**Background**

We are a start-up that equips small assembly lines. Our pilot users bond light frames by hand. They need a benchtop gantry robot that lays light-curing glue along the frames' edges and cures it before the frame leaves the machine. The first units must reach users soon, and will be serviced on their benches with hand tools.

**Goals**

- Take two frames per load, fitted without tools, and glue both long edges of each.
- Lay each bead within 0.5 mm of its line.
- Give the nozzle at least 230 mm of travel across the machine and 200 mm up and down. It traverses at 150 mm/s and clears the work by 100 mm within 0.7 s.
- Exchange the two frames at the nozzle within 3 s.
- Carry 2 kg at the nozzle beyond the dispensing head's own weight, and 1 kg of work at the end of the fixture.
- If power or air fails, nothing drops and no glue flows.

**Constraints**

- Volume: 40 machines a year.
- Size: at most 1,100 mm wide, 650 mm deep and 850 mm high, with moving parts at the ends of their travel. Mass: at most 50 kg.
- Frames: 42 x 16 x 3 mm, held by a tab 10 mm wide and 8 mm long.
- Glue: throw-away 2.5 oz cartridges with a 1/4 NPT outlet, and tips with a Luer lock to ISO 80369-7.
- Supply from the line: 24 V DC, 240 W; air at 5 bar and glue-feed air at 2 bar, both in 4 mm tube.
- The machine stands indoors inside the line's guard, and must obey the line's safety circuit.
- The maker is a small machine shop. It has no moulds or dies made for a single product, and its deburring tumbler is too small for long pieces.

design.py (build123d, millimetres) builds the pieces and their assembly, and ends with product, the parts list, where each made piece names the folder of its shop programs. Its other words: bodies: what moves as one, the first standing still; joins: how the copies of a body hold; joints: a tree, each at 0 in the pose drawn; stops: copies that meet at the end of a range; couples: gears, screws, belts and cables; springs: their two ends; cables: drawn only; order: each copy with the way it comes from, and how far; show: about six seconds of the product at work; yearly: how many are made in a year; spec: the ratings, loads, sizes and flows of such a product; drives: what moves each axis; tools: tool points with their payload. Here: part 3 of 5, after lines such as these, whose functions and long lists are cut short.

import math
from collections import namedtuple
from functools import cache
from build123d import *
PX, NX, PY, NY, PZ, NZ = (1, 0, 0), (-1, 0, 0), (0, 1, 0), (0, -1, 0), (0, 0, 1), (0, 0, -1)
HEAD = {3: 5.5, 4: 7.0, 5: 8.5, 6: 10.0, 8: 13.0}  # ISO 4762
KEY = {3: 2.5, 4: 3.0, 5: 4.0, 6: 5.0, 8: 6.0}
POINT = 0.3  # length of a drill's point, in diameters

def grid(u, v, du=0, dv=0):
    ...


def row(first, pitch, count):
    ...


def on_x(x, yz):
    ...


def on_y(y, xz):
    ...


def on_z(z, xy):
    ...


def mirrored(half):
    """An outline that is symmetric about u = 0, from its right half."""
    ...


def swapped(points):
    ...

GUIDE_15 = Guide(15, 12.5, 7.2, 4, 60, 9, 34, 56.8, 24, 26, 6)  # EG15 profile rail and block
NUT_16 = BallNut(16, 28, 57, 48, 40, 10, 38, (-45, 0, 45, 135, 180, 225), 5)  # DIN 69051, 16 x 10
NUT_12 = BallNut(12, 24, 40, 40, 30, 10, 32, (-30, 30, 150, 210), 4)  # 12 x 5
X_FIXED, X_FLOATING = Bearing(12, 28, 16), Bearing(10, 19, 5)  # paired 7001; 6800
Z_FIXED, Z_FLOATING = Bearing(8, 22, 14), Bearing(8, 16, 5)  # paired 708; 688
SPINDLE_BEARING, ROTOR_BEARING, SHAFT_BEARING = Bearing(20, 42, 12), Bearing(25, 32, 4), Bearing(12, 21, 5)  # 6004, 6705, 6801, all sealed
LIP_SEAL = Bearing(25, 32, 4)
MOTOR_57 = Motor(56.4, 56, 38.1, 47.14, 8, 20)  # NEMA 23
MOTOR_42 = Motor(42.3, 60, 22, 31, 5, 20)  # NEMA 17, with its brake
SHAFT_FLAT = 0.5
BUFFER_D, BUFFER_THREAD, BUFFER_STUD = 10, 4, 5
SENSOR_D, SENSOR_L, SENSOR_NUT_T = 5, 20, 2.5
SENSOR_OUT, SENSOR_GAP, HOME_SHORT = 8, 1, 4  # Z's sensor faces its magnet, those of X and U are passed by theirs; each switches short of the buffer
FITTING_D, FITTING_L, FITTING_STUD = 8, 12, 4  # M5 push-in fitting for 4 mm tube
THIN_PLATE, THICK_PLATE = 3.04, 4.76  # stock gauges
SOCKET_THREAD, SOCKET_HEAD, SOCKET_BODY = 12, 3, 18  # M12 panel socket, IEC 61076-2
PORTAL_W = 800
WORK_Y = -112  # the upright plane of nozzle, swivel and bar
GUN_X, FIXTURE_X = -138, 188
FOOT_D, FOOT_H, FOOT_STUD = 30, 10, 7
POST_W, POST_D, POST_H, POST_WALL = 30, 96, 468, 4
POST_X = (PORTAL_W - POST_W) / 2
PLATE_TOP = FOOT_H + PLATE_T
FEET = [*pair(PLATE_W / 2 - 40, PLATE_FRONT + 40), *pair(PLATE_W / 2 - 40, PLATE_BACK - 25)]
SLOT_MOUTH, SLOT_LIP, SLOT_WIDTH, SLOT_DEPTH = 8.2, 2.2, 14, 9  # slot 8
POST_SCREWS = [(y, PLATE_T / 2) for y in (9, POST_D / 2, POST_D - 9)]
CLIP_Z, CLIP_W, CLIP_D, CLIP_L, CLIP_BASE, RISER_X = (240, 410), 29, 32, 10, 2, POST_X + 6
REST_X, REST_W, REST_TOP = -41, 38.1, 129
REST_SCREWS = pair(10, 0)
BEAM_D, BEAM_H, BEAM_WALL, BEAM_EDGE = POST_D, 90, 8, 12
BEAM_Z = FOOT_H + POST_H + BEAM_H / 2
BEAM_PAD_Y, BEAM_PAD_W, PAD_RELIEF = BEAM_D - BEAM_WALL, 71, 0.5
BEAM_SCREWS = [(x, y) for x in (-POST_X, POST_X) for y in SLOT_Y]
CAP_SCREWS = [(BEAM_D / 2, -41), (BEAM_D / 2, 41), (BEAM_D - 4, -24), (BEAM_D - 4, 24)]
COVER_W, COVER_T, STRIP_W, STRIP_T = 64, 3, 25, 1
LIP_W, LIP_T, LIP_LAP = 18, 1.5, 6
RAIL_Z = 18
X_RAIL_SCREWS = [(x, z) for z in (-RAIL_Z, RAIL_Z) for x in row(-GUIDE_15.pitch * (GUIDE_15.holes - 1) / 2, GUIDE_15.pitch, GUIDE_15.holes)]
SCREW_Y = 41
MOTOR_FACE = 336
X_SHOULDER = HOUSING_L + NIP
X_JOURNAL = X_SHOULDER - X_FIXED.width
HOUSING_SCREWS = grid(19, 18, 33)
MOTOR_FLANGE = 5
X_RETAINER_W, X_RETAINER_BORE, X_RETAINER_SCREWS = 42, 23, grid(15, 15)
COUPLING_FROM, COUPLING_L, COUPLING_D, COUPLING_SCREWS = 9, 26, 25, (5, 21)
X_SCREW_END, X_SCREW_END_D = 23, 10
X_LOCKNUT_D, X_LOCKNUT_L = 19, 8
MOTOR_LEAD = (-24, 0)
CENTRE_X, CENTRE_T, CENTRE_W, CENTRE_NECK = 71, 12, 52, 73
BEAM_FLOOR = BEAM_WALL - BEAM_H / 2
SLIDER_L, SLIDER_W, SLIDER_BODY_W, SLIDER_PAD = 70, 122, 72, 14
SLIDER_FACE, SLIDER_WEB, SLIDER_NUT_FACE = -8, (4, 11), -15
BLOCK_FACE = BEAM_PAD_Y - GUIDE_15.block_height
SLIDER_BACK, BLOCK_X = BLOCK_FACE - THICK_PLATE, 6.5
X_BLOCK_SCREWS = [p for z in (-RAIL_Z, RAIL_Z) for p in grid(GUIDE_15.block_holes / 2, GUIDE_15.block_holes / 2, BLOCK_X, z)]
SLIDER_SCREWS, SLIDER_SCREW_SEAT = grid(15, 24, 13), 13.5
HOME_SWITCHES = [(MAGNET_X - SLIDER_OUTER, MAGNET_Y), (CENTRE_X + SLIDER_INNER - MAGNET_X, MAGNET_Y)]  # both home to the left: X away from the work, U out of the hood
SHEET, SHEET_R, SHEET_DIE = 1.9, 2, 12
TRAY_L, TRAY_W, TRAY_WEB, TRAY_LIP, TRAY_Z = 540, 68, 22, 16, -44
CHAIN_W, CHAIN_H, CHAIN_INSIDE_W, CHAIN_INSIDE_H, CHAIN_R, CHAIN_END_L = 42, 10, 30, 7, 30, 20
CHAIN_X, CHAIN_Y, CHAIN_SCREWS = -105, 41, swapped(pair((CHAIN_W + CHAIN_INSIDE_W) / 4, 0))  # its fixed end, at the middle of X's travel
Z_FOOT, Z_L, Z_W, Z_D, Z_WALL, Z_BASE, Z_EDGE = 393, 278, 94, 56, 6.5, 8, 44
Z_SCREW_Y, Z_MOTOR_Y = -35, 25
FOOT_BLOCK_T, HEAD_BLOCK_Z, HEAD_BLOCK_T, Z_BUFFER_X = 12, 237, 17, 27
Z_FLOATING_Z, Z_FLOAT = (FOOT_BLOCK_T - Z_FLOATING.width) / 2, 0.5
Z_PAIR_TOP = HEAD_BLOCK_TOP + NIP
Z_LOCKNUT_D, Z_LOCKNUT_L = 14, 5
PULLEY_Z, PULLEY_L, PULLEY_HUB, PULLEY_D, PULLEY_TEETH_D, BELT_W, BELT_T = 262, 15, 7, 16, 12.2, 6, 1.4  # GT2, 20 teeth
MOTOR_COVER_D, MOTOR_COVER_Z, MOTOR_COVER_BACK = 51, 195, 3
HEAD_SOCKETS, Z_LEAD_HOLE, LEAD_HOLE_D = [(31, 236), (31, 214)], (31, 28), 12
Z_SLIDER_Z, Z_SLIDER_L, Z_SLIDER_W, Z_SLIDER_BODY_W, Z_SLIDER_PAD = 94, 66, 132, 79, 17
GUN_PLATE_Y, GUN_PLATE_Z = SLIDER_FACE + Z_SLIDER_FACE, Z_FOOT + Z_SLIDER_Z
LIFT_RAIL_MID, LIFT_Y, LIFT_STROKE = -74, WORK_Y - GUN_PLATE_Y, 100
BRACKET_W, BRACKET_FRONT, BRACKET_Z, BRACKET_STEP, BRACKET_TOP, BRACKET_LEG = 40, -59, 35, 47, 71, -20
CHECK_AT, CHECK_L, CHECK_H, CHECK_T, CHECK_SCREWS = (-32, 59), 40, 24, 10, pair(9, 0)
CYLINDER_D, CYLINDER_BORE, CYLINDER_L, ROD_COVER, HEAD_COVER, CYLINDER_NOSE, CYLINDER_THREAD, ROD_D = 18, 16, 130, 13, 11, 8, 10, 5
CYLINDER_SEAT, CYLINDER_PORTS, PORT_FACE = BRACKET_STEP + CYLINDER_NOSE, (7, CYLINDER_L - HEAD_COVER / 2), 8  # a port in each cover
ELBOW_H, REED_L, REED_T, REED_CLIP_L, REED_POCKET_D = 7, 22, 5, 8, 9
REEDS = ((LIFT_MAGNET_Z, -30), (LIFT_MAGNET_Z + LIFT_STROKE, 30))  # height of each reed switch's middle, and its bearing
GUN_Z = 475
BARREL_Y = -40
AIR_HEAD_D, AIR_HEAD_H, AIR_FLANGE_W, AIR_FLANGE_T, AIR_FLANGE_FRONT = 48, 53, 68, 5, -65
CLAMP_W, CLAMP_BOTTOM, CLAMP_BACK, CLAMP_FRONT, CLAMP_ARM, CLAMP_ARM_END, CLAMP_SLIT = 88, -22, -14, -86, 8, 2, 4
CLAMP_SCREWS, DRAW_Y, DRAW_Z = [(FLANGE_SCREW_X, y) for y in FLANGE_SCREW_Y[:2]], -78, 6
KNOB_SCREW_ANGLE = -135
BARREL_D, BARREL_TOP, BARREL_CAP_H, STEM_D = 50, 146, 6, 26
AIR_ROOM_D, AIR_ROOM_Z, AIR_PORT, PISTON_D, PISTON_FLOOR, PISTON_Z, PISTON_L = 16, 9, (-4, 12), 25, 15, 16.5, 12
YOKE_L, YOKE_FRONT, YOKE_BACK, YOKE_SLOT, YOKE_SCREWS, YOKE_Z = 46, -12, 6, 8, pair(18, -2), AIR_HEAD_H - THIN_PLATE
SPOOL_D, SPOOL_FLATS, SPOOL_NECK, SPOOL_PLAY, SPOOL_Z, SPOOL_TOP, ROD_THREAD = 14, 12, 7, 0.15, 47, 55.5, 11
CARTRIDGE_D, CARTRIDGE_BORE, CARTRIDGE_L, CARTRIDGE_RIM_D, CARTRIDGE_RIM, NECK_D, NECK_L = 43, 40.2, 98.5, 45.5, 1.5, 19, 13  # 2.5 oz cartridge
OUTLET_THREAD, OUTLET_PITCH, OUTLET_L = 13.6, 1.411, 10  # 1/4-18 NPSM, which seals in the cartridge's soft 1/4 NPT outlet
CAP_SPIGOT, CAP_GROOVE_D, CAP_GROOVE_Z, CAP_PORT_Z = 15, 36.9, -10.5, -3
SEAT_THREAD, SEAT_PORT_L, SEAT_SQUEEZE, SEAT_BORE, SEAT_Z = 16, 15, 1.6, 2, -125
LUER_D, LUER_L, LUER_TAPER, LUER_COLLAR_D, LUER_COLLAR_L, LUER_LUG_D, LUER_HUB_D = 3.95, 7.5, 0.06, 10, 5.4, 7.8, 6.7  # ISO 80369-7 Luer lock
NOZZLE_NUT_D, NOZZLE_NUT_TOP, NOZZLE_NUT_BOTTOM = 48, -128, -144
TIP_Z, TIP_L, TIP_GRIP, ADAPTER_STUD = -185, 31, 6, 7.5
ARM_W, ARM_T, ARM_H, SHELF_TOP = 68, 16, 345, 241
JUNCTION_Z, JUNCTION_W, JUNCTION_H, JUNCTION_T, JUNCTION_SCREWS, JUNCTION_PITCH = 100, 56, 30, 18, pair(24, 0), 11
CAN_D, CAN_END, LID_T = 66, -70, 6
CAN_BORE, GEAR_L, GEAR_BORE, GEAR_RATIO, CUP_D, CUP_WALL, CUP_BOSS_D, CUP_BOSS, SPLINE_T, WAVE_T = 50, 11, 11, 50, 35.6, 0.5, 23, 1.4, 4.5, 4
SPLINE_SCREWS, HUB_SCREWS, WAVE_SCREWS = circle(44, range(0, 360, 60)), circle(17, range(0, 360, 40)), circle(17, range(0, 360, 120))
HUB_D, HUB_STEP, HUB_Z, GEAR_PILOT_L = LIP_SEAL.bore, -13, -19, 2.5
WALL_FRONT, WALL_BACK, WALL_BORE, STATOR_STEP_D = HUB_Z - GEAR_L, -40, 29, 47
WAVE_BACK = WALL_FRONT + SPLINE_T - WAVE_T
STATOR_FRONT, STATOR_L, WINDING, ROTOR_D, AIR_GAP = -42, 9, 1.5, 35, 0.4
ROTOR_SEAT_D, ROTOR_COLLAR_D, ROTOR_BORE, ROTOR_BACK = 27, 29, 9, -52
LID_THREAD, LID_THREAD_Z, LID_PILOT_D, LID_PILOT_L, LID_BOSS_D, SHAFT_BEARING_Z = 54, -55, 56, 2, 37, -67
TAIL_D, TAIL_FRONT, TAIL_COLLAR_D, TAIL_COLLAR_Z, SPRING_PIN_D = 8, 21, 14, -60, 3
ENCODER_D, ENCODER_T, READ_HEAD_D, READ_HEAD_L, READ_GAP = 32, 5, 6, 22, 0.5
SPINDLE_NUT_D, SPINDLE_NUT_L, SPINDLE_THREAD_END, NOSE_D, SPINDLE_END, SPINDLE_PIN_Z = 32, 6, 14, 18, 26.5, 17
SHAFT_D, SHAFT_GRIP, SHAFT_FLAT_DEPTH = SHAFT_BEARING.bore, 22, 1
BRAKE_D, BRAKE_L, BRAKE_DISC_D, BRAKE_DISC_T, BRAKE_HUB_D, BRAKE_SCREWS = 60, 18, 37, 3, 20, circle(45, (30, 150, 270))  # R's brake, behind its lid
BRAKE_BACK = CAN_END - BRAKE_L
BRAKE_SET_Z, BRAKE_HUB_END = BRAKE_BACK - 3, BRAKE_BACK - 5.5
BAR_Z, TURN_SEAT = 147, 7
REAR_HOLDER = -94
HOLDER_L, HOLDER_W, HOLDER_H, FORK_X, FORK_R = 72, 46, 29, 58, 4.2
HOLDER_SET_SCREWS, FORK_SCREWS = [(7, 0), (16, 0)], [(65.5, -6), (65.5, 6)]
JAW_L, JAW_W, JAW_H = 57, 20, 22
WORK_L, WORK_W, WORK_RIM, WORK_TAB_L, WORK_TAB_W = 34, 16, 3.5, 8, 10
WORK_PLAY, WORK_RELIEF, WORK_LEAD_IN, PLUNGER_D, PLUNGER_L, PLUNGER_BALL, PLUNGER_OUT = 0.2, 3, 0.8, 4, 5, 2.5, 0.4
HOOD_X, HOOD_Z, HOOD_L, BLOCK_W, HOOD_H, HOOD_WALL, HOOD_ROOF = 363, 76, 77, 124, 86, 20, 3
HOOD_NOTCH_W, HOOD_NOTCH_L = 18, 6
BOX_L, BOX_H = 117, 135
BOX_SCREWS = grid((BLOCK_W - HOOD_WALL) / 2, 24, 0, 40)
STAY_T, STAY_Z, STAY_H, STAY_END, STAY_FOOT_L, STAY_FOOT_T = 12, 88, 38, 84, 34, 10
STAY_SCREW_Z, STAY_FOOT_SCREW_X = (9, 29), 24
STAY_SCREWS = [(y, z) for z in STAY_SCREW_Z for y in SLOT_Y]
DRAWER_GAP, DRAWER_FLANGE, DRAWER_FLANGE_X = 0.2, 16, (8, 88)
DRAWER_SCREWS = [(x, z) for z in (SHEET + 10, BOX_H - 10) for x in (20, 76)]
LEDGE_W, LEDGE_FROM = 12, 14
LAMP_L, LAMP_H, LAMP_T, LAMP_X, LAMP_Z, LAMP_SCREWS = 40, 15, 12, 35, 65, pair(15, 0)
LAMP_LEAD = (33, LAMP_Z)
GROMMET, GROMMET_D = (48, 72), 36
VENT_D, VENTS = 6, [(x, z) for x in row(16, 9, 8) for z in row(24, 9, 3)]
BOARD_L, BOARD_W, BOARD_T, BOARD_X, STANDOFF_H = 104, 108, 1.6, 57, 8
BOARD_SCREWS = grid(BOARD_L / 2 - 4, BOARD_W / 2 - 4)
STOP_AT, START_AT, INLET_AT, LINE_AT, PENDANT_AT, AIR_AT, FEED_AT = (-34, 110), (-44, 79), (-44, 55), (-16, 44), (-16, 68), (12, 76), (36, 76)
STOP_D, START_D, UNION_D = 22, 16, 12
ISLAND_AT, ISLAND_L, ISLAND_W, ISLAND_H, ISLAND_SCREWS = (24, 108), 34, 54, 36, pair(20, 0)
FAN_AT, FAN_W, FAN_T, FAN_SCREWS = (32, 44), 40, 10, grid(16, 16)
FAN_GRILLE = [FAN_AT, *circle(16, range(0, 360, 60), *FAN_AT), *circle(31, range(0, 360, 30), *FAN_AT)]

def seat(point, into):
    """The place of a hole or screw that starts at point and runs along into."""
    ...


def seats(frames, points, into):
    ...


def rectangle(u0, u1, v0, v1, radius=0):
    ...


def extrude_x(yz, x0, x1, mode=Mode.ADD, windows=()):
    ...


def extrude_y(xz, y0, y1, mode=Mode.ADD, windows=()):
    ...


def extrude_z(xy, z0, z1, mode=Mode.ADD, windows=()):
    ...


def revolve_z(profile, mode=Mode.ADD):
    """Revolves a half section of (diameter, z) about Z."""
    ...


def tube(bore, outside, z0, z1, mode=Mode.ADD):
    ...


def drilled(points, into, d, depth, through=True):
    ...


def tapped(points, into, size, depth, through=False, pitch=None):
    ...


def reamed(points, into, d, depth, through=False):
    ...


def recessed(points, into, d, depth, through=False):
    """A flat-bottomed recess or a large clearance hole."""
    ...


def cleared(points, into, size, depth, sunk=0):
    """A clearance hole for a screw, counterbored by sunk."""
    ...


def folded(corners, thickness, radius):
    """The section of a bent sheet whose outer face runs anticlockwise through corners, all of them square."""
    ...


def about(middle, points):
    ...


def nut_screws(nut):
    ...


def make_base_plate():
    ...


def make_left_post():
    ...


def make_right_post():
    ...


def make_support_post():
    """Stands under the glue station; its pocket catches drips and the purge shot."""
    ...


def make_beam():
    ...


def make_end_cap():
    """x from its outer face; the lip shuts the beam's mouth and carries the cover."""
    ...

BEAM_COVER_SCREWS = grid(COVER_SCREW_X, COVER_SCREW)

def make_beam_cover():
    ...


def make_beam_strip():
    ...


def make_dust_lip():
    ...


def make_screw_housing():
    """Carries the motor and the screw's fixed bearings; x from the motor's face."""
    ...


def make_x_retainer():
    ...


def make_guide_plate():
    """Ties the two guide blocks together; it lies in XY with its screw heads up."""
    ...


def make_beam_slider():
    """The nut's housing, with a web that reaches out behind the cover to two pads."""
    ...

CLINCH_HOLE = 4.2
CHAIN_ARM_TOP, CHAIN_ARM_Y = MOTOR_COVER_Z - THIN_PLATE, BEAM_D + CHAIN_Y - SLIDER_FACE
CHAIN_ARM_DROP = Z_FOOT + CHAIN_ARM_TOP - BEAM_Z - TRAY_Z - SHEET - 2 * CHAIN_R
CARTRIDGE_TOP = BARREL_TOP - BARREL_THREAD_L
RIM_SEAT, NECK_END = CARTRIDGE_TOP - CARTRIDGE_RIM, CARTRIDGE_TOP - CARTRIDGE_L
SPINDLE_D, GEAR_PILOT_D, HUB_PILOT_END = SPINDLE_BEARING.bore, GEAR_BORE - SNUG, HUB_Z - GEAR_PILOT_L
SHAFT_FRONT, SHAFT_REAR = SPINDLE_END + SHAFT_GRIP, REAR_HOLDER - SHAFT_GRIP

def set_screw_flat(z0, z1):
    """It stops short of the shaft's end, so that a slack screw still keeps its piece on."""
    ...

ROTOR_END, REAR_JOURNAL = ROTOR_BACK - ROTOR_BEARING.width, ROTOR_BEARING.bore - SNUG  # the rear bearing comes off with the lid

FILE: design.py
ROTOR_FRONT = WAVE_BACK + GEAR_PILOT_L
ROTOR_PROFILE = [(ROTOR_BORE, ROTOR_FRONT), (GEAR_BORE - 0.6, ROTOR_FRONT), (GEAR_PILOT_D, ROTOR_FRONT - 0.3), (GEAR_PILOT_D, WAVE_BACK), (ROTOR_BEARING.bore - 1, WAVE_BACK), (ROTOR_BEARING.bore, WAVE_BACK - 0.5),
                 (ROTOR_BEARING.bore, WALL_BACK), (ROTOR_SEAT_D, WALL_BACK), (ROTOR_COLLAR_D, WALL_BACK - 1), (ROTOR_COLLAR_D, STATOR_FRONT), (ROTOR_SEAT_D, STATOR_FRONT),
                 (ROTOR_SEAT_D, ROTOR_BACK + 0.3), (ROTOR_SEAT_D - 0.6, ROTOR_BACK), (REAR_JOURNAL, ROTOR_BACK), (REAR_JOURNAL, ROTOR_END + 0.5), (ROTOR_BEARING.bore - 1, ROTOR_END), (ROTOR_BORE, ROTOR_END)]


@cache
def make_rotor_shaft():
    """The rotor stops on its collar; three screws through its length draw the wave generator onto the pilot."""
    with BuildPart() as shaft:
        revolve_z(ROTOR_PROFILE)
        cleared(on_z(WAVE_BACK, WAVE_SCREWS), NZ, 3, WAVE_BACK - ROTOR_END)
    return shaft.part


TAIL_SHOULDER = SHAFT_BEARING_Z + SHAFT_BEARING.width + 0.3


def shaft_profile(rear):
    return [(0, rear), (SHAFT_D - 1, rear), (SHAFT_D, rear + 0.5), (SHAFT_D, TAIL_SHOULDER), (TAIL_COLLAR_D, TAIL_SHOULDER), (TAIL_COLLAR_D, TAIL_COLLAR_Z), (TAIL_D, TAIL_COLLAR_Z),
            (TAIL_D, TAIL_FRONT - 0.5), (TAIL_D - 1, TAIL_FRONT), (0, TAIL_FRONT)]


def tail_shaft(rear):
    revolve_z(shaft_profile(rear))
    drilled([(0, TAIL_D / 2, SPINDLE_PIN_Z)], NY, SPRING_PIN_D, TAIL_D)


@cache
def make_swivel_shaft():
    with BuildPart() as shaft:
        tail_shaft(CAN_END)
    return shaft.part


@cache
def make_turn_shaft():
    """Runs on through the lid and carries the second holder."""
    with BuildPart() as shaft:
        tail_shaft(SHAFT_REAR)
        set_screw_flat(SHAFT_REAR + 2, REAR_HOLDER - 3)
        set_screw_flat(BRAKE_SET_Z - 2, BRAKE_SET_Z + 2)
    return shaft.part


# ================================================================ bar
@cache
def make_holder():
    """x outward from the face toward the drive."""
    fork = JAW_W / 2 + 0.05
    plan = swapped(mirrored([(HOLDER_W / 2, 0), (HOLDER_W / 2, HOLDER_L), (fork, HOLDER_L), (fork, FORK_X, FORK_R)]))
    with BuildPart() as holder:
        extrude_z(plan, -HOLDER_H / 2, HOLDER_H / 2)
        reamed([(0, 0, 0)], PX, SHAFT_D + 0.02, SHAFT_GRIP + 1)
        tapped(on_y(HOLDER_W / 2, HOLDER_SET_SCREWS), NY, 5, (HOLDER_W - SHAFT_D) / 2 + 1, through=True)
        cleared(on_y(HOLDER_W / 2, FORK_SCREWS), NY, 4, HOLDER_W / 2 - fork, sunk=4.5)
    return holder.part


POCKET_H = THIN_PLATE + WORK_PLAY
PLUNGER_X, PLUNGER_Y = JAW_L - WORK_TAB_L / 2, -1


@cache
def make_work_nose():
    """One for each kind of work. The frame's tab is pushed into the pocket, where two spring plungers press it against the roof and the straight side."""
    half = JAW_W / 2
    with BuildPart() as nose:
        extrude_z([(0, -half, FORK_R + 0.8), (JAW_L, -half), (JAW_L, half), (0, half, FORK_R + 0.8)], -JAW_H / 2, JAW_H / 2)
        for y, length, width, turn in ((WORK_RELIEF / 2, WORK_TAB_W - WORK_RELIEF, POCKET_H, 0), ((WORK_RELIEF - WORK_TAB_W) / 2, POCKET_H, WORK_RELIEF, 90)):
            for wider, depth, taper in ((0, WORK_TAB_L, 0), (2 * WORK_LEAD_IN, WORK_LEAD_IN + 0.2, 45)):
                with BuildSketch(Plane.YZ.offset(JAW_L)):
                    with Locations((y, -WORK_PLAY / 2)):
                        SlotCenterToCenter(length, width + wider, rotation=turn)
                extrude(amount=-depth, taper=taper, mode=Mode.SUBTRACT)
        tapped(on_y(half, [(x - FORK_X, z) for x, z in FORK_SCREWS]), NY, 4, JAW_W, through=True)
        tapped([(PLUNGER_X, PLUNGER_Y, -JAW_H / 2)], PZ, PLUNGER_D, (JAW_H - THIN_PLATE) / 2)
        tapped([(PLUNGER_X, half, 0)], NY, PLUNGER_D, half - WORK_TAB_W / 2)
    return nose.part


# ================================================================ side block
STAY_X = PORTAL_W / 2
STAY_FRONT = WORK_Y + BLOCK_W / 2
LAMP_HOLES = [(LAMP_X + x, LAMP_Z + z) for x, z in LAMP_SCREWS]


@cache
def make_hood():
    """The glued frame is slid in under it to cure; the lamp is on the rear wall and faces the front one."""
    half, inner = BLOCK_W / 2, BLOCK_W / 2 - HOOD_WALL
    with BuildPart() as hood:
        extrude_x(mirrored([(half, HOOD_H), (half, 0), (inner, 0), (inner, HOOD_H - HOOD_ROOF, 10)]), 0, HOOD_L)
        extrude_z(rectangle(-10, HOOD_NOTCH_L, -HOOD_NOTCH_W / 2, HOOD_NOTCH_W / 2, 4.2), HOOD_H - HOOD_ROOF, HOOD_H, Mode.SUBTRACT)
        tapped(on_x(HOOD_L, BOX_SCREWS), NX, 4, 9)
        tapped(on_y(half, [(STAY_X - HOOD_X + STAY_FOOT_SCREW_X, STAY_Z - HOOD_Z + z) for z in STAY_SCREW_Z]), NY, 6, 12)
        cleared(on_y(half, LAMP_HOLES), NY, 3, HOOD_WALL)
    return hood.part


@cache
def make_hood_stay():
    """Ties the hood to the right post's slots, in which its height is set."""
    foot = STAY_FRONT + STAY_FOOT_T
    with BuildPart() as stay:
        extrude_z([(0, STAY_FRONT), (STAY_FOOT_L, STAY_FRONT), (STAY_FOOT_L, foot), (STAY_T, foot, 5.2), (STAY_T, STAY_END), (0, STAY_END)], 0, STAY_H)
        cleared(on_x(STAY_T, STAY_SCREWS), NX, 6, STAY_T)
        cleared(on_y(STAY_FRONT, [(STAY_FOOT_SCREW_X, z) for z in STAY_SCREW_Z]), PY, 6, STAY_FOOT_T)
    return stay.part


@cache
def make_box_shell():
    """Front, left and rear of the electrics box, with two ledges on which the drawer runs; x from the hood."""
    half, edge = BLOCK_W / 2, SHEET + SHEET_R
    with BuildPart() as shell:
        extrude_z(folded([(BOX_L, half), (0, half), (0, -half), (BOX_L, -half)], SHEET, SHEET_R), edge, BOX_H)
        extrude_x(folded([(-half, edge + 1), (-half, 0), (LEDGE_W - half, 0)], SHEET, SHEET_R), LEDGE_FROM, BOX_L)
        extrude_x(folded([(half - LEDGE_W, 0), (half, 0), (half, edge + 1)], SHEET, SHEET_R), LEDGE_FROM, BOX_L)
        cleared(on_x(0, BOX_SCREWS), PX, 4, SHEET)
        drilled(on_x(0, [LAMP_LEAD]), PX, LEAD_HOLE_D, SHEET)
        drilled(on_y(half, VENTS), NY, VENT_D, SHEET)
        cleared(on_y(half, DRAWER_SCREWS), NY, 3, SHEET)
        drilled(on_y(half, [GROMMET]), NY, GROMMET_D, SHEET)
    return shell.part


DRAWER_START, DRAWER_FRONT, DRAWER_BACK = SHEET + DRAWER_GAP, SHEET + DRAWER_GAP - BLOCK_W / 2, BLOCK_W / 2 - SHEET
DRAWER_EDGE = DRAWER_BACK - SHEET - SHEET_R
STANDOFFS = [(BOARD_X + x, y - 1) for x, y in BOARD_SCREWS]
PANEL_HOLES = [(STOP_AT, STOP_D), (START_AT, START_D), *((at, SOCKET_THREAD) for at in (INLET_AT, LINE_AT, PENDANT_AT)), (AIR_AT, UNION_D), (FEED_AT, UNION_D)]
ISLAND_HOLES, FAN_HOLES = about(ISLAND_AT, ISLAND_SCREWS), about(FAN_AT, FAN_SCREWS)
DRAWER_STEP = 10  # below this height its front edge stands back from the ledge's bend


@cache
def make_box_drawer():
    """Floor, right side and top of the box; it slides out with the board and the controls."""
    with BuildPart() as drawer:
        extrude_y(folded([(DRAWER_START, SHEET), (BOX_L, SHEET), (BOX_L, BOX_H), (DRAWER_START, BOX_H)], SHEET, SHEET_R), DRAWER_FRONT, DRAWER_EDGE)
        extrude_x(folded([(DRAWER_EDGE - 1, SHEET), (DRAWER_BACK, SHEET), (DRAWER_BACK, SHEET + DRAWER_FLANGE)], SHEET, SHEET_R), *DRAWER_FLANGE_X)
        extrude_x(folded([(DRAWER_BACK, BOX_H - DRAWER_FLANGE), (DRAWER_BACK, BOX_H), (DRAWER_EDGE - 1, BOX_H)], SHEET, SHEET_R), *DRAWER_FLANGE_X)
        chamfer(drawer.edges().filter_by(Axis.Z).group_by(Axis.X)[0].group_by(Axis.Y)[0], SHEET_R)
        extrude_x(rectangle(DRAWER_FRONT, DRAWER_FRONT + SHEET_R, 0, DRAWER_STEP), 0, BOX_L, Mode.SUBTRACT)
        drilled(on_y(DRAWER_BACK, DRAWER_SCREWS), NY, CLINCH_HOLE, SHEET)
        drilled(on_z(SHEET, STANDOFFS), PZ, CLINCH_HOLE, SHEET)
        cleared(on_x(BOX_L, ISLAND_HOLES + FAN_HOLES), NX, 3, SHEET)
        drilled(on_x(BOX_L, FAN_GRILLE), NX, VENT_D, SHEET)
        for at, d in PANEL_HOLES:
            drilled(on_x(BOX_L, [at]), NX, d + 0.2, SHEET)
    return drawer.part


@cache
def make_controller_board():
    with BuildPart() as board:
        extrude_z(rectangle(-BOARD_L / 2, BOARD_L / 2, -BOARD_W / 2, BOARD_W / 2), 0, BOARD_T)
        drilled(on_z(0, BOARD_SCREWS), PZ, 3.2, BOARD_T)
    return board.part


# ================================================================ bought parts
def hex_socket(key, top, depth):
    with BuildSketch(Plane.XY.offset(top)) as socket:
        RegularPolygon(key / 2, 6, major_radius=False)
    extrude(socket.sketch, amount=-depth, mode=Mode.SUBTRACT)


def shank(size, length, top=0):
    return [(0, -length), (0.76 * size, -length), (size, 0.12 * size - length), (size, top)]


@cache
def cap_screw(size, length):
    with BuildPart() as screw:
        revolve_z([*shank(size, length), (HEAD[size], 0), (HEAD[size], 0.9 * size), (0.9 * HEAD[size], size), (0, size)])
        hex_socket(KEY[size], size, 0.55 * size)
    return screw.part


@cache
def button_screw(size, length):
    head, height = 1.9 * size, 0.55 * size
    with BuildPart() as screw:
        revolve_z([*shank(size, length), (head, 0), (head, 0.15 * height), (0.9 * head, 0.4 * height), (0.5 * head, height), (0, height)])
        hex_socket(0.6 * size, height, 0.6 * height)
    return screw.part


@cache
def sunk_screw(size, length):
    with BuildPart() as screw:
        revolve_z([*shank(size, length, -0.62 * size), (2.24 * size, 0), (0, 0)])
        hex_socket(0.6 * size, 0, 0.44 * size)
    return screw.part


@cache
def set_screw(size, length):
    with BuildPart() as screw:
        revolve_z([*shank(size, length), (0, 0)])
        hex_socket(size / 2, 0, 0.39 * length)
    return screw.part


@cache
def dowel(d, length):
    with BuildPart() as pin:
        revolve_z([(0, 0), (0.8 * d, 0), (d, 0.1 * d), (d, length - 0.1 * d), (0.8 * d, length), (0, length)])
    return pin.part


@cache
def ring(bore, outside, z0, z1):
    with BuildPart() as part:
        tube(bore, outside, z0, z1)
    return part.part


@cache
def turned(*profile):
    with BuildPart() as part:
        revolve_z(profile)
    return part.part


@cache
def o_ring(bore, cord):
    with BuildPart() as seal:
        Torus((bore + cord) / 2, cord / 2)
    return seal.part


def race(bearing):
    return bearing.bore + 0.32 * (bearing.outside - bearing.bore)


def inner_ring(bearing):
    return ring(bearing.bore, race(bearing), 0, bearing.width)


def outer_ring(bearing):
    return ring(race(bearing) + 0.1, bearing.outside, 0, bearing.width)


@cache
def locknut(size, outside, length, face):
    """Slotted; only its face, at z = 0, bears on the inner ring."""
    with BuildPart() as nut:
        revolve_z([(size, 0), (face, 0), (outside, 1), (outside, length), (size, length)])
        with PolarLocations(outside / 2, 4):
            Box(3, 3, 4 * length, mode=Mode.SUBTRACT)
    return nut.part

@cache
def thin_nut(size, flats, height):
    with BuildPart() as nut:
        with BuildSketch():
            RegularPolygon(flats / 2, 6, major_radius=False)
            Circle(size / 2, mode=Mode.SUBTRACT)
        extrude(amount=height)
    return nut.part


def rail_section(guide, play=0):
    """It stands on y = 0, toward -y, with a ball track in each side."""
    half, top = guide.width / 2 + play, -guide.height - play
    return mirrored([(half, 0), (half, -0.5 * guide.height), (half - 1.2, -0.65 * guide.height), (half, -0.8 * guide.height), (half, top)])


@cache
def rail(guide):
    length = guide.pitch * guide.holes
    holes = [(0, z) for z in row((guide.pitch - length) / 2, guide.pitch, guide.holes)]
    with BuildPart() as bar:
        extrude_z(rail_section(guide), -length / 2, length / 2)
        drilled(on_y(0, holes), NY, guide.screw + 0.5, guide.seat)
        recessed(on_y(-guide.height, holes), PY, HEAD[guide.screw] + 0.5, guide.height - guide.seat)
    return bar.part


def block_holes(guide):
    return on_y(-guide.block_height, grid(guide.block_holes / 2, guide.block_holes / 2))


@cache
def guide_block(guide):
    half, length = guide.block_width / 2, guide.block_length
    with BuildPart() as block:
        extrude_z(rectangle(-half, half, -guide.block_height, -0.37 * guide.height), -length / 2, length / 2)
        extrude_z(rail_section(guide, 0.03), -length / 2, length / 2, Mode.SUBTRACT)
        drilled(block_holes(guide), PY, guide.screw, guide.thread_depth + 0.5)
    return block.part


@cache
def ball_nut(nut):
    """Its flange lies under z = 0, its body above."""
    with BuildPart() as body:
        tube(nut.screw + 0.06, nut.flange, -nut.flange_length, 0)
        Box(nut.flange + 1, nut.flats, 4 * nut.flange_length, mode=Mode.INTERSECT)
        tube(nut.screw + 0.06, nut.body, 0, nut.length - nut.flange_length)
        cleared(on_z(0, nut_screws(nut)), NZ, nut.bolt, nut.flange_length)
    return body.part


def shaft_flat(d, z0, z1):
    extrude_z(rectangle(-d, d, -d, SHAFT_FLAT - d / 2), z0, z1, Mode.SUBTRACT)


@cache
def beam_ball_screw(reach):
    """z from the motor's face; reach is the centre block's near face."""
    nut_from, step = X_JOURNAL - X_LOCKNUT_L - 1, X_FLOATING.bore + 2
    with BuildPart() as screw:
        revolve_z([(0, X_SCREW_END), (X_SCREW_END_D, X_SCREW_END), (X_SCREW_END_D, nut_from), (X_FIXED.bore, nut_from), (X_FIXED.bore, X_SHOULDER), (NUT_16.screw, X_SHOULDER),
                   (NUT_16.screw, reach - 1), (step, reach - 1), (step, reach), (X_FLOATING.bore, reach), (X_FLOATING.bore, reach + X_FLOATING.width), (0, reach + X_FLOATING.width)])
        shaft_flat(X_SCREW_END_D, X_SCREW_END, nut_from - 1)
    return screw.part


@cache
def z_ball_screw():
    foot, shoulder, thread_end, top = Z_FLOATING_Z, Z_PAIR_TOP - Z_FIXED.width, Z_PAIR_TOP + Z_LOCKNUT_L + 1, PULLEY_Z + PULLEY_L
    collar, step = foot + Z_FLOATING.width, Z_FLOATING.bore + 2
    with BuildPart() as screw:
        revolve_z([(0, foot), (Z_FLOATING.bore, foot), (Z_FLOATING.bore, collar), (step, collar), (step, collar + 1), (NUT_12.screw, collar + 1), (NUT_12.screw, shoulder), (Z_FIXED.bore, shoulder),
                   (Z_FIXED.bore, thread_end), (MOTOR_42.shaft, thread_end), (MOTOR_42.shaft, top), (0, top)])
        shaft_flat(MOTOR_42.shaft, PULLEY_Z, top)
    return screw.part


def motor_holes(motor):
    return on_z(0, grid(motor.holes / 2, motor.holes / 2))


@cache
def motor_case(motor):
    """Its face is z = 0. The 57 has a flange with clearance holes, the 42 a tapped face."""
    half, corner = motor.size / 2, motor.holes / 2 - 5.5
    with BuildPart() as case:
        if motor is MOTOR_57:
            extrude_z(rectangle(-half, half, -half, half, 4), -MOTOR_FLANGE, 0)
            extrude_z(mirrored([(corner, -half), (corner, -corner, 5), (half, -corner), (half, corner), (corner, corner, 5), (corner, half)]), -motor.length, -MOTOR_FLANGE)
            drilled(motor_holes(motor), NZ, 5, MOTOR_FLANGE)
        else:
            extrude_z(rectangle(-half, half, -half, half, 5), -motor.length, 0)
            drilled(motor_holes(motor), NZ, 3, 5)
        tube(0, motor.pilot, 0, 1.6)
        tube(0, motor.shaft + 0.06, 4 - motor.length, 1.6, Mode.SUBTRACT)
    return case.part


@cache
def motor_shaft(motor):
    with BuildPart() as shaft:
        tube(0, motor.shaft, 4.05 - motor.length, motor.shaft_length)
        shaft_flat(motor.shaft, 5, motor.shaft_length)
    return shaft.part


@cache
def coupling():
    middle = COUPLING_L / 2
    with BuildPart() as body:
        revolve_z([(MOTOR_57.shaft, 0), (COUPLING_D, 0), (COUPLING_D, COUPLING_L), (X_SCREW_END_D, COUPLING_L), (X_SCREW_END_D, middle), (MOTOR_57.shaft, middle)])
        for z in row(middle - 3.25, 2, 4):
            tube(COUPLING_D - 3, COUPLING_D, z, z + 0.5, Mode.SUBTRACT)
        drilled(on_y(-COUPLING_D / 2, [(0, z) for z in COUPLING_SCREWS]), PY, 4, COUPLING_D / 2)
    return body.part


@cache
def pulley():
    with BuildPart() as wheel:
        revolve_z([(MOTOR_42.shaft, 0), (PULLEY_D, 0), (PULLEY_D, PULLEY_HUB), (PULLEY_TEETH_D, PULLEY_HUB), (PULLEY_TEETH_D, PULLEY_L - 1), (PULLEY_D, PULLEY_L - 1), (PULLEY_D, PULLEY_L), (MOTOR_42.shaft, PULLEY_L)])
        drilled([(0, -PULLEY_D / 2, PULLEY_HUB / 2)], PY, 3, PULLEY_D / 2)
    return wheel.part


@cache
def belt():
    with BuildPart() as loop:
        with BuildSketch():
            SlotCenterToCenter(Z_MOTOR_Y - Z_SCREW_Y, PULLEY_TEETH_D + 2 * BELT_T, rotation=90)
            SlotCenterToCenter(Z_MOTOR_Y - Z_SCREW_Y, PULLEY_TEETH_D, rotation=90, mode=Mode.SUBTRACT)
        extrude(amount=BELT_W)
    return loop.part


def studded(d, height, stud, stud_length):
    """A foot or buffer: its body above z = 0, its stud below."""
    return turned((0, -stud_length), (stud, -stud_length), (stud, 0), (d, 0), (d, height - 1), (d - 2, height), (0, height))


def buffer(length):
    return studded(BUFFER_D, length, BUFFER_THREAD, BUFFER_STUD)


def fitting():
    return turned((2.5, -FITTING_STUD), (5, -FITTING_STUD), (5, 0), (FITTING_D, 0), (FITTING_D, FITTING_L), (4, FITTING_L), (4, 3), (2.5, 3))


@cache
def elbow():
    """Its outlet faces +x."""
    with BuildPart() as body:
        revolve_z([(2.5, -FITTING_STUD), (5, -FITTING_STUD), (5, 0), (FITTING_D, 0), (FITTING_D, ELBOW_H + FITTING_D / 2), (0, ELBOW_H + FITTING_D / 2), (0, ELBOW_H + 2.5), (2.5, ELBOW_H + 2.5)])
        with BuildSketch(Plane.YZ.offset(1.5)):
            with Locations((0, ELBOW_H)):
                Circle(FITTING_D / 2 - 0.5)
        extrude(amount=FITTING_L - 1.5)
        recessed([(FITTING_L, 0, ELBOW_H)], NX, 4, FITTING_L + 1.5)
    return body.part


@cache
def lift_cylinder():
    """z from its shoulder; the ports face +y, and each opens into its end of the bore."""
    head, duct = CYLINDER_L - HEAD_COVER, PORT_FACE - FITTING_STUD
    with BuildPart() as barrel:
        revolve_z([(ROD_D + 0.06, -CYLINDER_NOSE), (CYLINDER_THREAD, -CYLINDER_NOSE), (CYLINDER_THREAD, 0), (CYLINDER_D, 0), (CYLINDER_D, CYLINDER_L - 1), (CYLINDER_D - 2, CYLINDER_L), (0, CYLINDER_L),
                   (0, head), (CYLINDER_BORE, head), (CYLINDER_BORE, ROD_COVER), (ROD_D + 0.06, ROD_COVER)])
        for z, end, into in zip(CYLINDER_PORTS, (ROD_COVER, head), (NZ, PZ)):
            recessed([(0, CYLINDER_D / 2, z)], NY, FITTING_D + 0.5, CYLINDER_D / 2 - PORT_FACE)
            recessed([(0, PORT_FACE, z)], NY, 5, FITTING_STUD + 1)
            drilled([(0, duct, end)], into, 1.8, abs(end - z))
    return barrel.part


ROD_END = GUN_Z + SPOOL_Z + 0.5 - GUN_PLATE_Z - CYLINDER_SEAT


def lift_rod():
    top, under = CYLINDER_L - HEAD_COVER, ROD_COVER + LIFT_STROKE
    return turned((0, ROD_END), (ROD_D, ROD_END), (ROD_D, under), (CYLINDER_BORE - 0.06, under), (CYLINDER_BORE - 0.06, top), (0, top))


@cache
def rod_spool():
    upper = AIR_HEAD_H + SPOOL_PLAY
    with BuildPart() as spool:
        revolve_z([(ROD_D, SPOOL_Z), (SPOOL_D, SPOOL_Z), (SPOOL_D, YOKE_Z), (SPOOL_NECK, YOKE_Z), (SPOOL_NECK, upper), (SPOOL_D, upper), (SPOOL_D, SPOOL_TOP), (ROD_D, SPOOL_TOP)])
        extrude_z(rectangle(-SPOOL_D, SPOOL_D, -SPOOL_FLATS / 2, SPOOL_FLATS / 2), SPOOL_Z, SPOOL_TOP, Mode.INTERSECT)
    return spool.part


@cache
def reed_switch():
    """It lies on the cylinder's +x side, held at its lead end in a clip that reaches past the cylinder's middle."""
    with BuildPart() as switch:
        tube(0, CYLINDER_D + 2, REED_L - REED_CLIP_L, REED_L)
        extrude_z(rectangle(-CYLINDER_D, -3.5, -CYLINDER_D, CYLINDER_D), 0, REED_L, Mode.SUBTRACT)
        extrude_z(rectangle(0, CYLINDER_D / 2 + REED_T, -3, 3, 1), 0, REED_L)
        tube(0, CYLINDER_D, 0, REED_L, Mode.SUBTRACT)
    return switch.part


def cartridge():
    neck, outlet = NECK_END + NECK_L, OUTLET_THREAD - 2
    return turned((CARTRIDGE_BORE, CARTRIDGE_TOP), (CARTRIDGE_RIM_D, CARTRIDGE_TOP), (CARTRIDGE_RIM_D, RIM_SEAT), (CARTRIDGE_D, RIM_SEAT), (CARTRIDGE_D, neck + POINT * (CARTRIDGE_D - NECK_D)), (NECK_D, neck),
                  (NECK_D, NECK_END), (OUTLET_THREAD, NECK_END), (OUTLET_THREAD, neck - 0.5), (outlet, neck - 0.5), (CARTRIDGE_BORE, neck - 0.5 + POINT * (CARTRIDGE_BORE - outlet)))


def follower():
    d, top = CARTRIDGE_BORE, BARREL_TOP - CAP_SPIGOT - 1
    return turned((0, top - 8), (d - 3, top - 8), (d - 3, top), (d, top), (d, top - 9.5), (0, top - 9.5))


TIP_MOUTH = TIP_Z + TIP_L
LUER_END = TIP_MOUTH - TIP_GRIP
LUER_ROOT = LUER_END + LUER_L
LUER_COLLAR_END = LUER_ROOT - LUER_COLLAR_L


def luer_adapter():
    face = NOZZLE_NUT_BOTTOM
    return turned((SEAT_BORE, face + ADAPTER_STUD), (5, face + ADAPTER_STUD), (5, face), (LUER_COLLAR_D, face), (LUER_COLLAR_D, LUER_COLLAR_END), (LUER_LUG_D, LUER_COLLAR_END), (LUER_LUG_D, LUER_ROOT),
                  (LUER_D + LUER_TAPER * LUER_L, LUER_ROOT), (LUER_D, LUER_END), (SEAT_BORE, LUER_END))


def dispensing_tip():
    return turned((LUER_D + LUER_TAPER * TIP_GRIP, TIP_MOUTH), (LUER_LUG_D, TIP_MOUTH), (LUER_LUG_D, LUER_COLLAR_END), (LUER_HUB_D, LUER_COLLAR_END), (LUER_HUB_D, LUER_END - 4), (2, TIP_Z), (1.2, TIP_Z),
                  (LUER_D - 2 * LUER_TAPER, LUER_END - 2))


@cache
def spring_plunger():
    """Its ball is drawn pushed half in, and touches the work at z = 0."""
    with BuildPart() as plunger:
        tube(0, PLUNGER_D, PLUNGER_OUT, PLUNGER_OUT + PLUNGER_L)
        with Locations((0, 0, PLUNGER_BALL / 2)):
            Sphere(PLUNGER_BALL / 2)
        hex_socket(PLUNGER_D / 2, PLUNGER_OUT + PLUNGER_L, 1.5)
    return plunger.part


@cache
def circular_spline():
    with BuildPart() as spline:
        tube(CUP_D + 0.1, CAN_BORE - 0.02, WALL_FRONT, WALL_FRONT + SPLINE_T)
        cleared(on_z(WALL_FRONT, SPLINE_SCREWS), PZ, 3, SPLINE_T)
    return spline.part


@cache
def flexspline():
    boss, floor, rim = HUB_Z - CUP_BOSS, HUB_Z - 0.4, WALL_FRONT + 0.3
    with BuildPart() as cup:
        revolve_z([(GEAR_BORE, HUB_Z), (CUP_BOSS_D, HUB_Z), (CUP_BOSS_D, floor), (CUP_D, floor), (CUP_D, rim), (CUP_D - 2 * CUP_WALL, rim), (CUP_D - 2 * CUP_WALL, floor - CUP_WALL),
                   (CUP_BOSS_D, floor - CUP_WALL), (CUP_BOSS_D, boss), (GEAR_BORE, boss)])
        cleared(on_z(boss, HUB_SCREWS), PZ, 3, CUP_BOSS)
    return cup.part


@cache
def wave_generator():
    with BuildPart() as cam:
        tube(GEAR_BORE, CUP_D - 2 * CUP_WALL - 0.1, WAVE_BACK, WAVE_BACK + WAVE_T)
        drilled(on_z(WAVE_BACK, WAVE_SCREWS), PZ, 3, WAVE_T)
    return cam.part


def lip_seal():
    bore, outside, width = LIP_SEAL
    return turned((bore + 1, 0), (outside, 0), (outside, width), (bore + 1, width), (bore, width / 2))


READ_HEAD_THREAD = (CAN_D - ENCODER_D) / 2 - READ_GAP


def read_head():
    """Its collar stops on the housing, and so sets the gap to the ring."""
    return turned((0, 0), (READ_HEAD_D, 0), (READ_HEAD_D, READ_HEAD_THREAD), (READ_HEAD_D + 2, READ_HEAD_THREAD), (READ_HEAD_D + 2, READ_HEAD_L), (0, READ_HEAD_L))


def stator():
    front, back, bore = STATOR_FRONT, STATOR_FRONT - STATOR_L, ROTOR_D + 2 * AIR_GAP
    return turned((bore, front), (bore + 3, front), (bore + 3, front + WINDING), (CAN_BORE - 5, front + WINDING), (CAN_BORE - 5, front), (CAN_BORE - 0.04, front), (CAN_BORE - 0.04, back),
                  (CAN_BORE - 5, back), (CAN_BORE - 5, back - WINDING), (bore + 3, back - WINDING), (bore + 3, back), (bore, back))


@cache
def turn_brake():
    """Its magnet is screwed to R's lid; without current its springs hold the hub's disc, which turns in the recess."""
    bore, room, floor = BRAKE_HUB_D + 1, BRAKE_DISC_D + 2, CAN_END - BRAKE_DISC_T - 2
    with BuildPart() as magnet:
        revolve_z([(bore, BRAKE_BACK), (BRAKE_D, BRAKE_BACK), (BRAKE_D, CAN_END), (room, CAN_END), (room, floor), (bore, floor)])
        cleared(on_z(BRAKE_BACK, BRAKE_SCREWS), PZ, 3, BRAKE_L)
    return magnet.part


@cache
def brake_hub():
    front = CAN_END - 1
    with BuildPart() as hub:
        revolve_z([(SHAFT_D, front), (BRAKE_DISC_D, front), (BRAKE_DISC_D, front - BRAKE_DISC_T), (BRAKE_HUB_D, front - BRAKE_DISC_T), (BRAKE_HUB_D, BRAKE_HUB_END), (SHAFT_D, BRAKE_HUB_END)])
        drilled([(0, BRAKE_HUB_D / 2, BRAKE_SET_Z)], NY, 3, BRAKE_HUB_D / 2)
    return hub.part


@cache
def slot_nut():
    """It bears on the slot's lips at z = 0."""
    with BuildPart() as nut:
        extrude_y(mirrored([(SLOT_MOUTH / 2 - 0.2, 1.5), (SLOT_MOUTH / 2 - 0.2, 0), (SLOT_WIDTH / 2 - 0.3, 0), (SLOT_WIDTH / 2 - 0.3, -3), (SLOT_MOUTH / 2, -5.5)]), -8, 8)
        drilled([(0, 0, 1.5)], NZ, 6, 7)
    return nut.part


@cache
def cable_clip():
    """It stands on z = 0 and is open at the top."""
    half = CLIP_W / 2
    with BuildPart() as clip:
        extrude_y(mirrored([(half - 1.5, CLIP_BASE), (half - 1.5, CLIP_D - 1.5), (4, CLIP_D - 1.5), (4, CLIP_D), (half, CLIP_D, 2), (half, 0)]), -CLIP_L / 2, CLIP_L / 2)
        cleared([(0, 0, 0)], PZ, 3, CLIP_BASE)
    return clip.part


@cache
def tapped_box(across, up, depth, holes):
    """A lamp or valve island that stands on z = 0, with two M3 holes in that face."""
    with BuildPart() as unit:
        extrude_z(rectangle(-up / 2, up / 2, -across / 2, across / 2, 2), 0, depth)
        drilled(on_z(0, swapped(holes)), PZ, 3, 7)
    return unit.part


@cache
def bolted_box(across, up, depth, holes):
    """A valve or socket block that stands on z = 0, with two screws through it."""
    with BuildPart() as unit:
        extrude_z(rectangle(-across / 2, across / 2, -up / 2, up / 2, 2), 0, depth)
        cleared(on_z(0, holes), PZ, 3, depth)
    return unit.part


@cache
def chain_end():
    """It stands on z = 0; the leads pass along x."""
    wall = (CHAIN_H - CHAIN_INSIDE_H) / 2
    with BuildPart() as bracket:
        extrude_x(rectangle(-CHAIN_W / 2, CHAIN_W / 2, 0, CHAIN_H), -CHAIN_END_L / 2, CHAIN_END_L / 2, windows=[rectangle(-CHAIN_INSIDE_W / 2, CHAIN_INSIDE_W / 2, wall, CHAIN_H - wall)])
        drilled(on_z(0, CHAIN_SCREWS), PZ, 3, CHAIN_H)
    return bracket.part


@cache
def fan():
    # Its blades are left out
    with BuildPart() as frame:
        with BuildSketch():
            RectangleRounded(FAN_W, FAN_W, 3)
            Circle(FAN_W / 2 - 1, mode=Mode.SUBTRACT)
            Circle(FAN_W / 4)
        extrude(amount=FAN_T)
        with BuildSketch():
            with PolarLocations(0, 2, angular_range=180):
                Rectangle(FAN_W - 1, 2)
        extrude(amount=1.5)
        drilled(on_z(0, FAN_SCREWS), PZ, 3, FAN_T)
    return frame.part


def clinch_nut():
    return turned((3, -0.9), (CLINCH_HOLE, -0.9), (CLINCH_HOLE, 0), (6.3, 0), (6.3, 1.5), (3, 1.5))


def panel_part(d, head_d, head, body_d, body):
    """A button, socket or union: its head on the panel at z = 0, its threaded neck and body behind."""
    return turned((0, -body), (body_d, -body), (body_d, -9), (d, -9), (d, 0), (head_d, 0), (head_d, head - 1), (head_d - 2, head), (0, head))


def panel_socket():
    return panel_part(SOCKET_THREAD, 15, SOCKET_HEAD, 10, SOCKET_BODY)


def stop_button():
    return turned((0, -40), (STOP_D - 1, -40), (STOP_D - 1, -9), (STOP_D, -9), (STOP_D, 0), (30, 0), (30, 8), (18, 8), (18, 13), (38, 13), (38, 18), (28, 23), (0, 24))


def grommet(d, wall):
    return turned((d - 3, 1.5), (d + 4, 1.5), (d + 4, 0), (d, 0), (d, -wall), (d + 3, -wall), (d + 3, -wall - 1.5), (d - 3, -wall - 1.5))


@cache
def work_frame():
    """The part that is glued."""
    end = WORK_TAB_L + WORK_L
    plan = swapped(mirrored([(WORK_TAB_W / 2, 0), (WORK_TAB_W / 2, WORK_TAB_L + 0.5), (WORK_W / 2, WORK_TAB_L + 0.5), (WORK_W / 2, end, 4)]))
    with BuildPart() as frame:
        extrude_z(plan, 0, THIN_PLATE, windows=[rectangle(WORK_TAB_L + 0.5 + WORK_RIM, end - WORK_RIM, WORK_RIM - WORK_W / 2, WORK_W / 2 - WORK_RIM, 2)])
    return frame.part


# ================================================================ places
ALONG_X, FLIP, FACING_FRONT = Rot(0, 90, 0), Rot(0, 180, 0), Rot(90, 0, 0)
BASE = Pos(0, 0, FOOT_H)
BEAM = Pos(0, 0, BEAM_Z)
CAPS = [BEAM * turn * Pos(-PORTAL_W / 2, 0, 0) for turn in (Rot(), FLIP)]
DRIVES = [BEAM * turn * Pos(-MOTOR_FACE, 0, 0) for turn in (Rot(), FLIP)]
SCREW_AXES = [drive * Pos(0, SCREW_Y, 0) * ALONG_X for drive in DRIVES]
SCREW_REACH = [MOTOR_FACE + side * CENTRE_X - CENTRE_T / 2 for side in (1, -1)]
SLIDERS = [BEAM * Pos(GUN_X, 0, 0), BEAM * Pos(FIXTURE_X, 0, 0) * FLIP]
NUTS = [slider * Pos(SLIDER_NUT_FACE, SCREW_Y, 0) * ALONG_X for slider in SLIDERS]
CENTRE = BEAM * Pos(CENTRE_X, 0, 0)
STOP_BLOCK = CENTRE * Pos(0, SCREW_Y, BEAM_FLOOR)
TRAY = BEAM * Pos(0, BEAM_D, TRAY_Z)
CABLE_ARM = BEAM * Pos(FIXTURE_X, 0, -SLIDER_W / 2 - THIN_PLATE)
MODULE = Pos(GUN_X, SLIDER_FACE, Z_FOOT)
CHAIN_ARM = MODULE * Pos(0, 0, CHAIN_ARM_TOP)
CHAIN_ENDS = [TRAY * Pos(CHAIN_X, CHAIN_Y, SHEET), CHAIN_ARM * Pos(0, CHAIN_ARM_Y, -CHAIN_ARM_DROP)]
BEAM_SOCKETS, COVER_SOCKETS = seats(DRIVES, on_y(BEAM_D, [MOTOR_LEAD]), NY), seats(MODULE, on_y(MOTOR_COVER_D, HEAD_SOCKETS), NY)
Z_AXIS, Z_MOTOR_AXIS = MODULE * Pos(0, Z_SCREW_Y, 0), MODULE * Pos(0, Z_MOTOR_Y, 0)
PULLEYS = [axis * Pos(0, 0, PULLEY_Z) for axis in (Z_AXIS, Z_MOTOR_AXIS)]
Z_SLIDER = MODULE * Pos(0, 0, Z_SLIDER_Z)
Z_NUT = Z_SLIDER * Pos(0, Z_SCREW_Y, Z_SLIDER_L / 2) * FLIP
GUN_PLATE = Pos(GUN_X, GUN_PLATE_Y, GUN_PLATE_Z)
CYLINDER = GUN_PLATE * Pos(0, LIFT_Y, CYLINDER_SEAT)
ELBOWS = [CYLINDER * Location(Plane((0, PORT_FACE, z), outlet, PY)) for z, outlet in zip(CYLINDER_PORTS, (PZ, PX))]
REED_SEATS = [CYLINDER * Pos(0, 0, z) * Rot(0, 0, angle) * turn * Pos(0, 0, -REED_L / 2) for (z, angle), turn in zip(REEDS, (Rot(), Rot(180, 0, 0)))]
CHECK = GUN_PLATE * Location(Plane((BRACKET_W / 2, *CHECK_AT), PY, PX))
GUN = Pos(GUN_X, WORK_Y, GUN_Z)
DRAW = GUN * Pos(CLAMP_W / 2, DRAW_Y, DRAW_Z) * ALONG_X * Rot(0, 0, KNOB_SCREW_ANGLE)
BARREL = GUN * Pos(0, BARREL_Y, 0)
BARREL_CAP = BARREL * Pos(0, 0, BARREL_TOP)
FITTINGS = [GUN * seat((AIR_HEAD_D / 2, *AIR_PORT), NX), BARREL_CAP * Pos(0, 0, CAP_PORT_Z)]
ARM = Pos(FIXTURE_X, SLIDER_FACE, SHELF_TOP)
JUNCTION = ARM * Pos(0, 0, JUNCTION_Z) * Rot(-90, 0, 0)
SHELF = Pos(FIXTURE_X, WORK_Y, SHELF_TOP)
SWIVEL = Pos(FIXTURE_X, WORK_Y, BAR_Z)
ROTARIES = [SHELF * FLIP, SWIVEL * Pos(TURN_SEAT, 0, 0) * ALONG_X]
OUTPUTS = [ROTARIES[0] * Rot(0, 0, 90), ROTARIES[1]]
HOLDERS = [SWIVEL * Pos(TURN_SEAT + SPINDLE_END, 0, 0), SWIVEL * Pos(TURN_SEAT + REAR_HOLDER, 0, 0) * FLIP]
NOSES = [HOLDERS[0] * Pos(FORK_X, 0, 0), HOLDERS[1] * Pos(FORK_X, 0, 0) * Rot(180, 0, 0)]
STAY = Pos(STAY_X, 0, STAY_Z)
HOOD = Pos(HOOD_X, WORK_Y, HOOD_Z)
BOX = HOOD * Pos(HOOD_L, 0, 0)
BOARD = BOX * Pos(BOARD_X, -1, SHEET + STANDOFF_H)
PANEL = [BOX * seat((BOX_L, *at), NX) for at, _ in PANEL_HOLES]
SWITCH_SEATS = seats(BEAM, on_z(-BEAM_H / 2, HOME_SWITCHES), PZ) + seats(Z_AXIS, [(Z_BUFFER_X, 0, HEAD_BLOCK_Z)], PZ)
SENSOR_BELOW = SENSOR_L + SENSOR_GAP - (BEAM_H - SLIDER_BODY_W) / 2
CLIPS = [BASE * Pos(RISER_X, POST_D, z) * Rot(-90, 0, 0) for z in CLIP_Z]
BEHIND_PANEL = Pos(0, 0, -SHEET - 3)

if __name__ == "__main__":
    assembly = Compound(children=[
        BASE * make_base_plate(),  # Base plate-1
        *[p * studded(FOOT_D, FOOT_H, 6, FOOT_STUD) for p in seats(BASE, on_z(0, FEET), PZ)],  # Foot
        Pos(REST_X, WORK_Y, PLATE_TOP) * make_support_post(),  # Support post-1
        *[p * cap_screw(6, 25) for p in seats(BASE * Pos(REST_X, WORK_Y, 0), on_z(0, REST_SCREWS), PZ)],  # Support screw
        BASE * Pos(-POST_X, 0, 0) * make_left_post(),  # Left post-1
        BASE * Pos(POST_X, 0, 0) * make_right_post(),  # Right post-1
        *[p * cap_screw(6, 16) for side in (-1, 1) for p in seats(BASE, on_x(side * (POST_X - POST_W / 2 + POST_WALL), POST_SCREWS), (-side, 0, 0))],  # Post screw
        *[p * cable_clip() for p in CLIPS],  # Cable clip
        *[p * Pos(0, 0, CLIP_BASE) * button_screw(3, 6) for p in CLIPS],  # Clip screw
        BEAM * make_beam(),  # Beam-1
        *[p * cap_screw(8, 25) for p in seats(BEAM, on_z(BEAM_WALL - BEAM_H / 2, BEAM_SCREWS), NZ)],  # Beam screw
        *[p * make_end_cap() for p in CAPS],  # End cap
        *[p * cap_screw(3, 10) for p in seats(CAPS, on_x(3, CAP_SCREWS), PX)],  # End cap screw
        BEAM * make_beam_cover(),  # Beam cover-1
        BEAM * Pos(0, STRIP_T, 0) * FACING_FRONT * make_beam_strip(),  # Beam strip-1
        BEAM * Pos(0, COVER_T, (COVER_W + LIP_W) / 2 - LIP_LAP) * FACING_FRONT * make_dust_lip(),  # Dust lip-1
        *[p * button_screw(3, 8) for p in seats(BEAM, on_y(0, BEAM_COVER_SCREWS), PY)],  # Beam cover screw
        *[BEAM * Pos(0, BEAM_PAD_Y, z) * ALONG_X * rail(GUIDE_15) for z in (-RAIL_Z, RAIL_Z)],  # Beam rail
        *[p * cap_screw(4, 14) for p in seats(BEAM, on_y(BEAM_PAD_Y - GUIDE_15.seat, X_RAIL_SCREWS), PY)],  # Beam rail screw
        *[p * Pos(BLOCK_X, BEAM_PAD_Y, z) * ALONG_X * guide_block(GUIDE_15) for p in SLIDERS for z in (-RAIL_Z, RAIL_Z)],  # Beam guide block
        *[p * Pos(0, BLOCK_FACE, 0) * FACING_FRONT * make_guide_plate() for p in SLIDERS],  # Guide plate
        *[p * sunk_screw(4, 10) for p in seats(SLIDERS, on_y(SLIDER_BACK, X_BLOCK_SCREWS), PY)],  # Guide plate screw
        *[p * make_beam_slider() for p in SLIDERS],  # Beam slider
        *[p * cap_screw(4, 50) for p in seats(SLIDERS, on_y(SLIDER_SCREW_SEAT, SLIDER_SCREWS), PY)],  # Slider screw
        NUTS[0] * ball_nut(NUT_16),  # X ball nut-1
        NUTS[1] * ball_nut(NUT_16),  # U ball nut-1
        *[p * cap_screw(5, 20) for p in seats(NUTS, on_z(-NUT_16.flange_length, nut_screws(NUT_16)), PZ)],  # Ball nut screw
        SCREW_AXES[0] * beam_ball_screw(SCREW_REACH[0]),  # X ball screw-1
        SCREW_AXES[1] * beam_ball_screw(SCREW_REACH[1]),  # U ball screw-1
        *[p * make_screw_housing() for p in DRIVES],  # Screw housing
        *[p * cap_screw(5, 16) for p in seats(DRIVES, on_y(BEAM_D, HOUSING_SCREWS), NY)],  # Housing screw
        *[p * Pos(0, 0, X_JOURNAL) * inner_ring(X_FIXED) for p in SCREW_AXES],  # Fixed bearing inner ring
        *[p * Pos(0, 0, X_JOURNAL) * outer_ring(X_FIXED) for p in SCREW_AXES],  # Fixed bearing outer ring
        *[p * Pos(0, 0, X_SHOULDER) * make_x_retainer() for p in SCREW_AXES],  # X retainer
        *[p * sunk_screw(3, 8) for p in seats(SCREW_AXES, on_z(X_SHOULDER + THIN_PLATE, X_RETAINER_SCREWS), NZ)],  # X retainer screw
        *[p * Pos(0, 0, X_JOURNAL) * FLIP * locknut(X_FIXED.bore, X_LOCKNUT_D, X_LOCKNUT_L, 16) for p in SCREW_AXES],  # X locknut
        *[p * Pos(0, 0, COUPLING_FROM) * coupling() for p in SCREW_AXES],  # Coupling
        *[p * set_screw(4, 6) for p in seats(SCREW_AXES, [(0, SHAFT_FLAT - d / 2 - 6, COUPLING_FROM + z) for d, z in zip((MOTOR_57.shaft, X_SCREW_END_D), COUPLING_SCREWS)], PY)],  # Coupling set screw
        *[p * motor_case(MOTOR_57) for p in SCREW_AXES],  # Beam motor
        *[p * motor_shaft(MOTOR_57) for p in SCREW_AXES],  # Beam motor shaft
